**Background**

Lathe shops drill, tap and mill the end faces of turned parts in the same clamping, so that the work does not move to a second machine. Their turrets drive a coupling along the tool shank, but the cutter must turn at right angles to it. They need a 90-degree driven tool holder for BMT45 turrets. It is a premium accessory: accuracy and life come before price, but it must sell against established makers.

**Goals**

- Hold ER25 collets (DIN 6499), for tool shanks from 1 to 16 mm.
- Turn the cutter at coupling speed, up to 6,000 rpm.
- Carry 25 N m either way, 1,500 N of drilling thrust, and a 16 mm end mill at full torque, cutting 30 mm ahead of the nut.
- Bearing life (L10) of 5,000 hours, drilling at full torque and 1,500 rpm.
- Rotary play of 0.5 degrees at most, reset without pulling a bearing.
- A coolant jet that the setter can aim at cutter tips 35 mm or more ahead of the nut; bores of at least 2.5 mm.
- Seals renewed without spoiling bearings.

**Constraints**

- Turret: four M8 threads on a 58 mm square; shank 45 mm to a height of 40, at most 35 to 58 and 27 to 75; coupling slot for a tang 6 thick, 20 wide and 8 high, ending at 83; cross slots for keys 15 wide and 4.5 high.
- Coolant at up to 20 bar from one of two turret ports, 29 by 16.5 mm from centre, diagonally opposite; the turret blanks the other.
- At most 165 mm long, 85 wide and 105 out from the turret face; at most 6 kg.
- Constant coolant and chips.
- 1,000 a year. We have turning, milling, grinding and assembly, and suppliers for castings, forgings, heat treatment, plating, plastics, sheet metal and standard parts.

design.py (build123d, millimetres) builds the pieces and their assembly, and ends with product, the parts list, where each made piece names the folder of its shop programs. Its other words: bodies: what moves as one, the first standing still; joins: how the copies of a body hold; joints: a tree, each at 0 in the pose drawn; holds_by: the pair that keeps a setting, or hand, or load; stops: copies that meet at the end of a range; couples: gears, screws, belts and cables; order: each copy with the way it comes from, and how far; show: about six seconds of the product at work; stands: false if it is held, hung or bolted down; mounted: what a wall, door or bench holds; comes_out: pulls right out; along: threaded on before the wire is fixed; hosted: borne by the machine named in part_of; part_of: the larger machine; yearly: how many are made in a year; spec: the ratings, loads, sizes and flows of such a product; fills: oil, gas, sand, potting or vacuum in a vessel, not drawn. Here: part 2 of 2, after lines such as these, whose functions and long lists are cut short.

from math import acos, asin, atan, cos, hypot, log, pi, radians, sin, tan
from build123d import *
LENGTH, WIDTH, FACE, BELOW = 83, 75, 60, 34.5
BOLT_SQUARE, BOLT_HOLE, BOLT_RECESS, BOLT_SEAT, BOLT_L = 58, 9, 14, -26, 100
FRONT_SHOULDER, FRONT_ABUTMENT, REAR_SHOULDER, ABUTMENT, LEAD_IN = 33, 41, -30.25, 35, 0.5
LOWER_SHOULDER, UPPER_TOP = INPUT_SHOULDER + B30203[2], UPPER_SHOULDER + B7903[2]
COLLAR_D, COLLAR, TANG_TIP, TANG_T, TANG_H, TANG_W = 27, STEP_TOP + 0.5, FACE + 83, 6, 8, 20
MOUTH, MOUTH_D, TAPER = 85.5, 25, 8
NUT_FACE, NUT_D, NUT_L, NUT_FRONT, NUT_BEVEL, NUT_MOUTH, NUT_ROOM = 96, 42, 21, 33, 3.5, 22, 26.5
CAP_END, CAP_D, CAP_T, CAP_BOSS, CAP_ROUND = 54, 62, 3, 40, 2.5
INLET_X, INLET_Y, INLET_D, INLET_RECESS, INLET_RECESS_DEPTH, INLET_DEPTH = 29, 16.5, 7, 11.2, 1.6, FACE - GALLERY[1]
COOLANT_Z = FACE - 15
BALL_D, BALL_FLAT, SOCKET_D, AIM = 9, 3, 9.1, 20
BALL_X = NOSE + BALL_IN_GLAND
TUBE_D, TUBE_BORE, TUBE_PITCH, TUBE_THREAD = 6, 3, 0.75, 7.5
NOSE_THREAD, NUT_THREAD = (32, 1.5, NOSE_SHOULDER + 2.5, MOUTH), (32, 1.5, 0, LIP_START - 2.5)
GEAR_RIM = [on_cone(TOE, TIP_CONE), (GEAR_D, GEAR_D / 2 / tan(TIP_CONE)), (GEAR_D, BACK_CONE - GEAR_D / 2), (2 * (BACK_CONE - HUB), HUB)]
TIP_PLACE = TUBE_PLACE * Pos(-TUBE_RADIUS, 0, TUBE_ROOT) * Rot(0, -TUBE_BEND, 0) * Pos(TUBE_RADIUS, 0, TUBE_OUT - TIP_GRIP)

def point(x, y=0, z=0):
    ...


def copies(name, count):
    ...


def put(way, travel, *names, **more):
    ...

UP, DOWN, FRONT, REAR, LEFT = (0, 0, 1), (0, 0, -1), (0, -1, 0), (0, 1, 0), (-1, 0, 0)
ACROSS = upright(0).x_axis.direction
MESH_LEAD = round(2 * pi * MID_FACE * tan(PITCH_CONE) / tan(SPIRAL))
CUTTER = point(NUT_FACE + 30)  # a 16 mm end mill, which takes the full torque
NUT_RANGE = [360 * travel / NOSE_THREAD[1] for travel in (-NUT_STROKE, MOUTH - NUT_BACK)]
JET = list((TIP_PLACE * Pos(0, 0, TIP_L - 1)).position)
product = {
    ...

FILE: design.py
    "joins": [
        # Grease plug and tip are set with thread sealant; ball seat, lock, key and cover screws with thread locker
        ["Front bearing inner-1", "Spindle-1", "press"],
        *[[name, "Input shaft-1", "press"] for name in ("Input bearing inner-1", "Upper bearing inner-1")],
        ["Nozzle tube-1", "Nozzle ball-1", "solder"],  # soft solder seals; the socket carries the bending
        # Spring pin and lip seals are sold over size and drawn as fitted
        *[["Tang pin-1", name, "press"] for name in ("Input shaft-1", "Drive tang-1")],
        ["Front seal-1", "Front cover-1", "press"],
        ["Input seal-1", "Shank sleeve-1", "press"],
        *[[cap, bolt, "press"] for cap, bolt in zip(copies("Bolt cap", 4), copies("Mounting bolt", 4))],
    ],
    "joints": [
        {"name": "drive", "type": "hinge", "on": "housing", "moves": "input", "at": point(0, 0, LOWER_SHOULDER), "axis": UP},
        {"name": "spindle", "type": "hinge", "on": "housing", "moves": "spindle", "at": point(FRONT_SHOULDER), "axis": FRONT},
        {"name": "nut", "type": "screw", "on": "spindle", "moves": "nut", "at": point(MOUTH), "axis": FRONT,
         "pitch": NOSE_THREAD[1], "range": NUT_RANGE, "comes_out": True},
        {"name": "aim", "type": "ball", "on": "housing", "moves": "nozzle", "at": point(BALL_X, -INLET_Y, COOLANT_Z), "axis": FRONT,
         "range": [-AIM, AIM], "holds_by": ["Nozzle gland-1", "Nozzle ball-1"]},
    ],
    "stops": [{"joint": "nut", "at": NUT_RANGE[0], "between": ["Collet nut-1", "Spindle-1"]}],  # empty; a collet on a tool stops it sooner
    "couples": [{"follows": "spindle", "drive": "drive", "ratio": 1, "between": ["Output gear-1", "Input shaft-1"]}],
    "order": [
        {"put": ["Housing-1"]},
        put(FRONT, 25, "Front bearing outer-1"),
        put(REAR, 20, "Rear bearing outer-1"),
        {"put": ["Output gear-1"], "path": [[0, -GEAR_RIM[1][1] - 1, 0], [0, 0, 90]]},  # edgewise through the sleeve's seat
        {"group": "cover", "steps": [{"put": ["Front cover-1"]}, put(FRONT, 15, "Front seal-1")]},
        {"group": "spindle", "steps": [
            {"put": ["Spindle-1"]},
            put(REAR, 115, "@cover"),
            put(REAR, 105, "Front bearing inner-1"),
            put(REAR, 45, "Spacer-1"),
            put(UP, 15, "Gear key-1"),
            put(DOWN, 15, "Gear key-2")]},
        put(FRONT, 10, "Front cover O-ring-1"),
        put(FRONT, 110, "@spindle"),
        put(FRONT, 45, *copies("Front cover screw", 4)),
        put(REAR, 25, "Gear shim-1"),
        put(REAR, 25, "Rear bearing inner-1"),
        put(REAR, 15, "Spindle lock nut-1"),
        put(REAR, 15, "Rear cover O-ring-1"),
        put(REAR, 15, "Rear cover-1"),
        put(REAR, 20, *copies("Rear cover screw", 6)),
        {"group": "pinion", "steps": [{"put": ["Input shaft-1"]}, put(UP, 110, "Input bearing inner-1")]},
        {"group": "shank", "steps": [
            {"put": ["Shank sleeve-1"]},
            put(DOWN, 20, "Input bearing outer-1"),
            put(DOWN, 110, "@pinion"),
            put(UP, 45, "Upper bearing outer-1", "Upper bearing inner-1"),
            put(UP, 35, "Input lock nut-1"),
            put(UP, 25, "Input seal-1"),
            put(UP, 20, "Drive tang-1"),
            put(ACROSS, 30, "Tang pin-1"),
            put(DOWN, 35, "Fitting washer-1"),
            put(DOWN, 30, "Gallery O-ring-2"),
            put(DOWN, 20, "Gallery O-ring-1"),
            put(UP, 60, "Shank O-ring-1")]},
        put(UP, 50, "@shank", lead=MESH_LEAD, at=point(0)),  # pushed home with a twist, as the spiral teeth slide into mesh
        put(LEFT, 20, *copies("Sleeve lock screw", 2), "Grease plug-1"),
        put(FRONT, 25, "Front lock screw-1"),
        put(UP, 15, *copies("Locating key", 4), *copies("Inlet O-ring", 2)),
        put(UP, 20, *copies("Key screw", 4)),
        {"group": "nipple", "steps": [{"put": ["Ball seat-1"]}, put(REAR, 10, "Sealing ring-1")]},
        put(FRONT, 20, "@nipple"),
        {"group": "nozzle", "steps": [
            {"put": ["Nozzle ball-1"]},
            put(FRONT, 10, "Nozzle tube-1"),
            {"put": ["Nozzle gland-1"], "along": "Nozzle tube-1"}]},
        put(FRONT, 20, "@nozzle"),
        put(TIP_PLACE.z_axis.direction, 8, "Nozzle tip-1"),
        put(FRONT, 15, "Collet nut-1"),
        put(DOWN, 110, *copies("Mounting bolt", 4)),
        put(UP, 20, *copies("Bolt cap", 4)),
    ],
    "show": [
        {"move": {"nut": 1440}, "seconds": 1},
        {"move": {"nut": 0}, "seconds": 1},
        {"move": {"aim.tilt": 8}, "seconds": 0.5},
        {"move": {"drive": 1440}, "seconds": 4, "steady": True},
    ],
    "fills": [{"in": "Housing-1", "of": "grease", "litres": 0.02}],  # NLGI 2 high-speed grease; the bearings are packed to 30% as they go in
    "stands": False,
    "part_of": "CNC lathe turret",
    "mounted": ["Housing-1", *copies("Mounting bolt", 4)],
    "spec": {
        "size": [WIDTH, CAP_END + NUT_FACE, BELOW + TANG_TIP],
        "grams": 5400,
        "mates": [["Spindle-1", "ER25 chuck"], ["Collet nut-1", "ER25 nut"], ["Housing-1", f"holes {BOLT_SQUARE}"],
                  ["Shank sleeve-1", "BMT45 shank"], ["Drive tang-1", "BMT45 tang"]],
        "work": [{"drive": "drive", "by": "motor", "out": "spindle", "travel": 360, "newtons": 25000, "rated": 30000}],  # the turret's motor
        "loads": [{"joint": "drive", "newton_metres": 25},
                  {"on": "Spindle-1", "newtons": 1500, "way": REAR, "at": CUTTER},
                  {"on": "Spindle-1", "newtons": 3125, "way": LEFT, "at": CUTTER}],
        "flows": [{"of": "coolant emulsion", "bar": 20, "in": point(s * INLET_X, -s * INLET_Y, FACE - 3), "out": JET, "bore": TUBE_BORE}
                  for s in (1, -1)],  # the turret feeds one inlet and blanks the other
    },
}
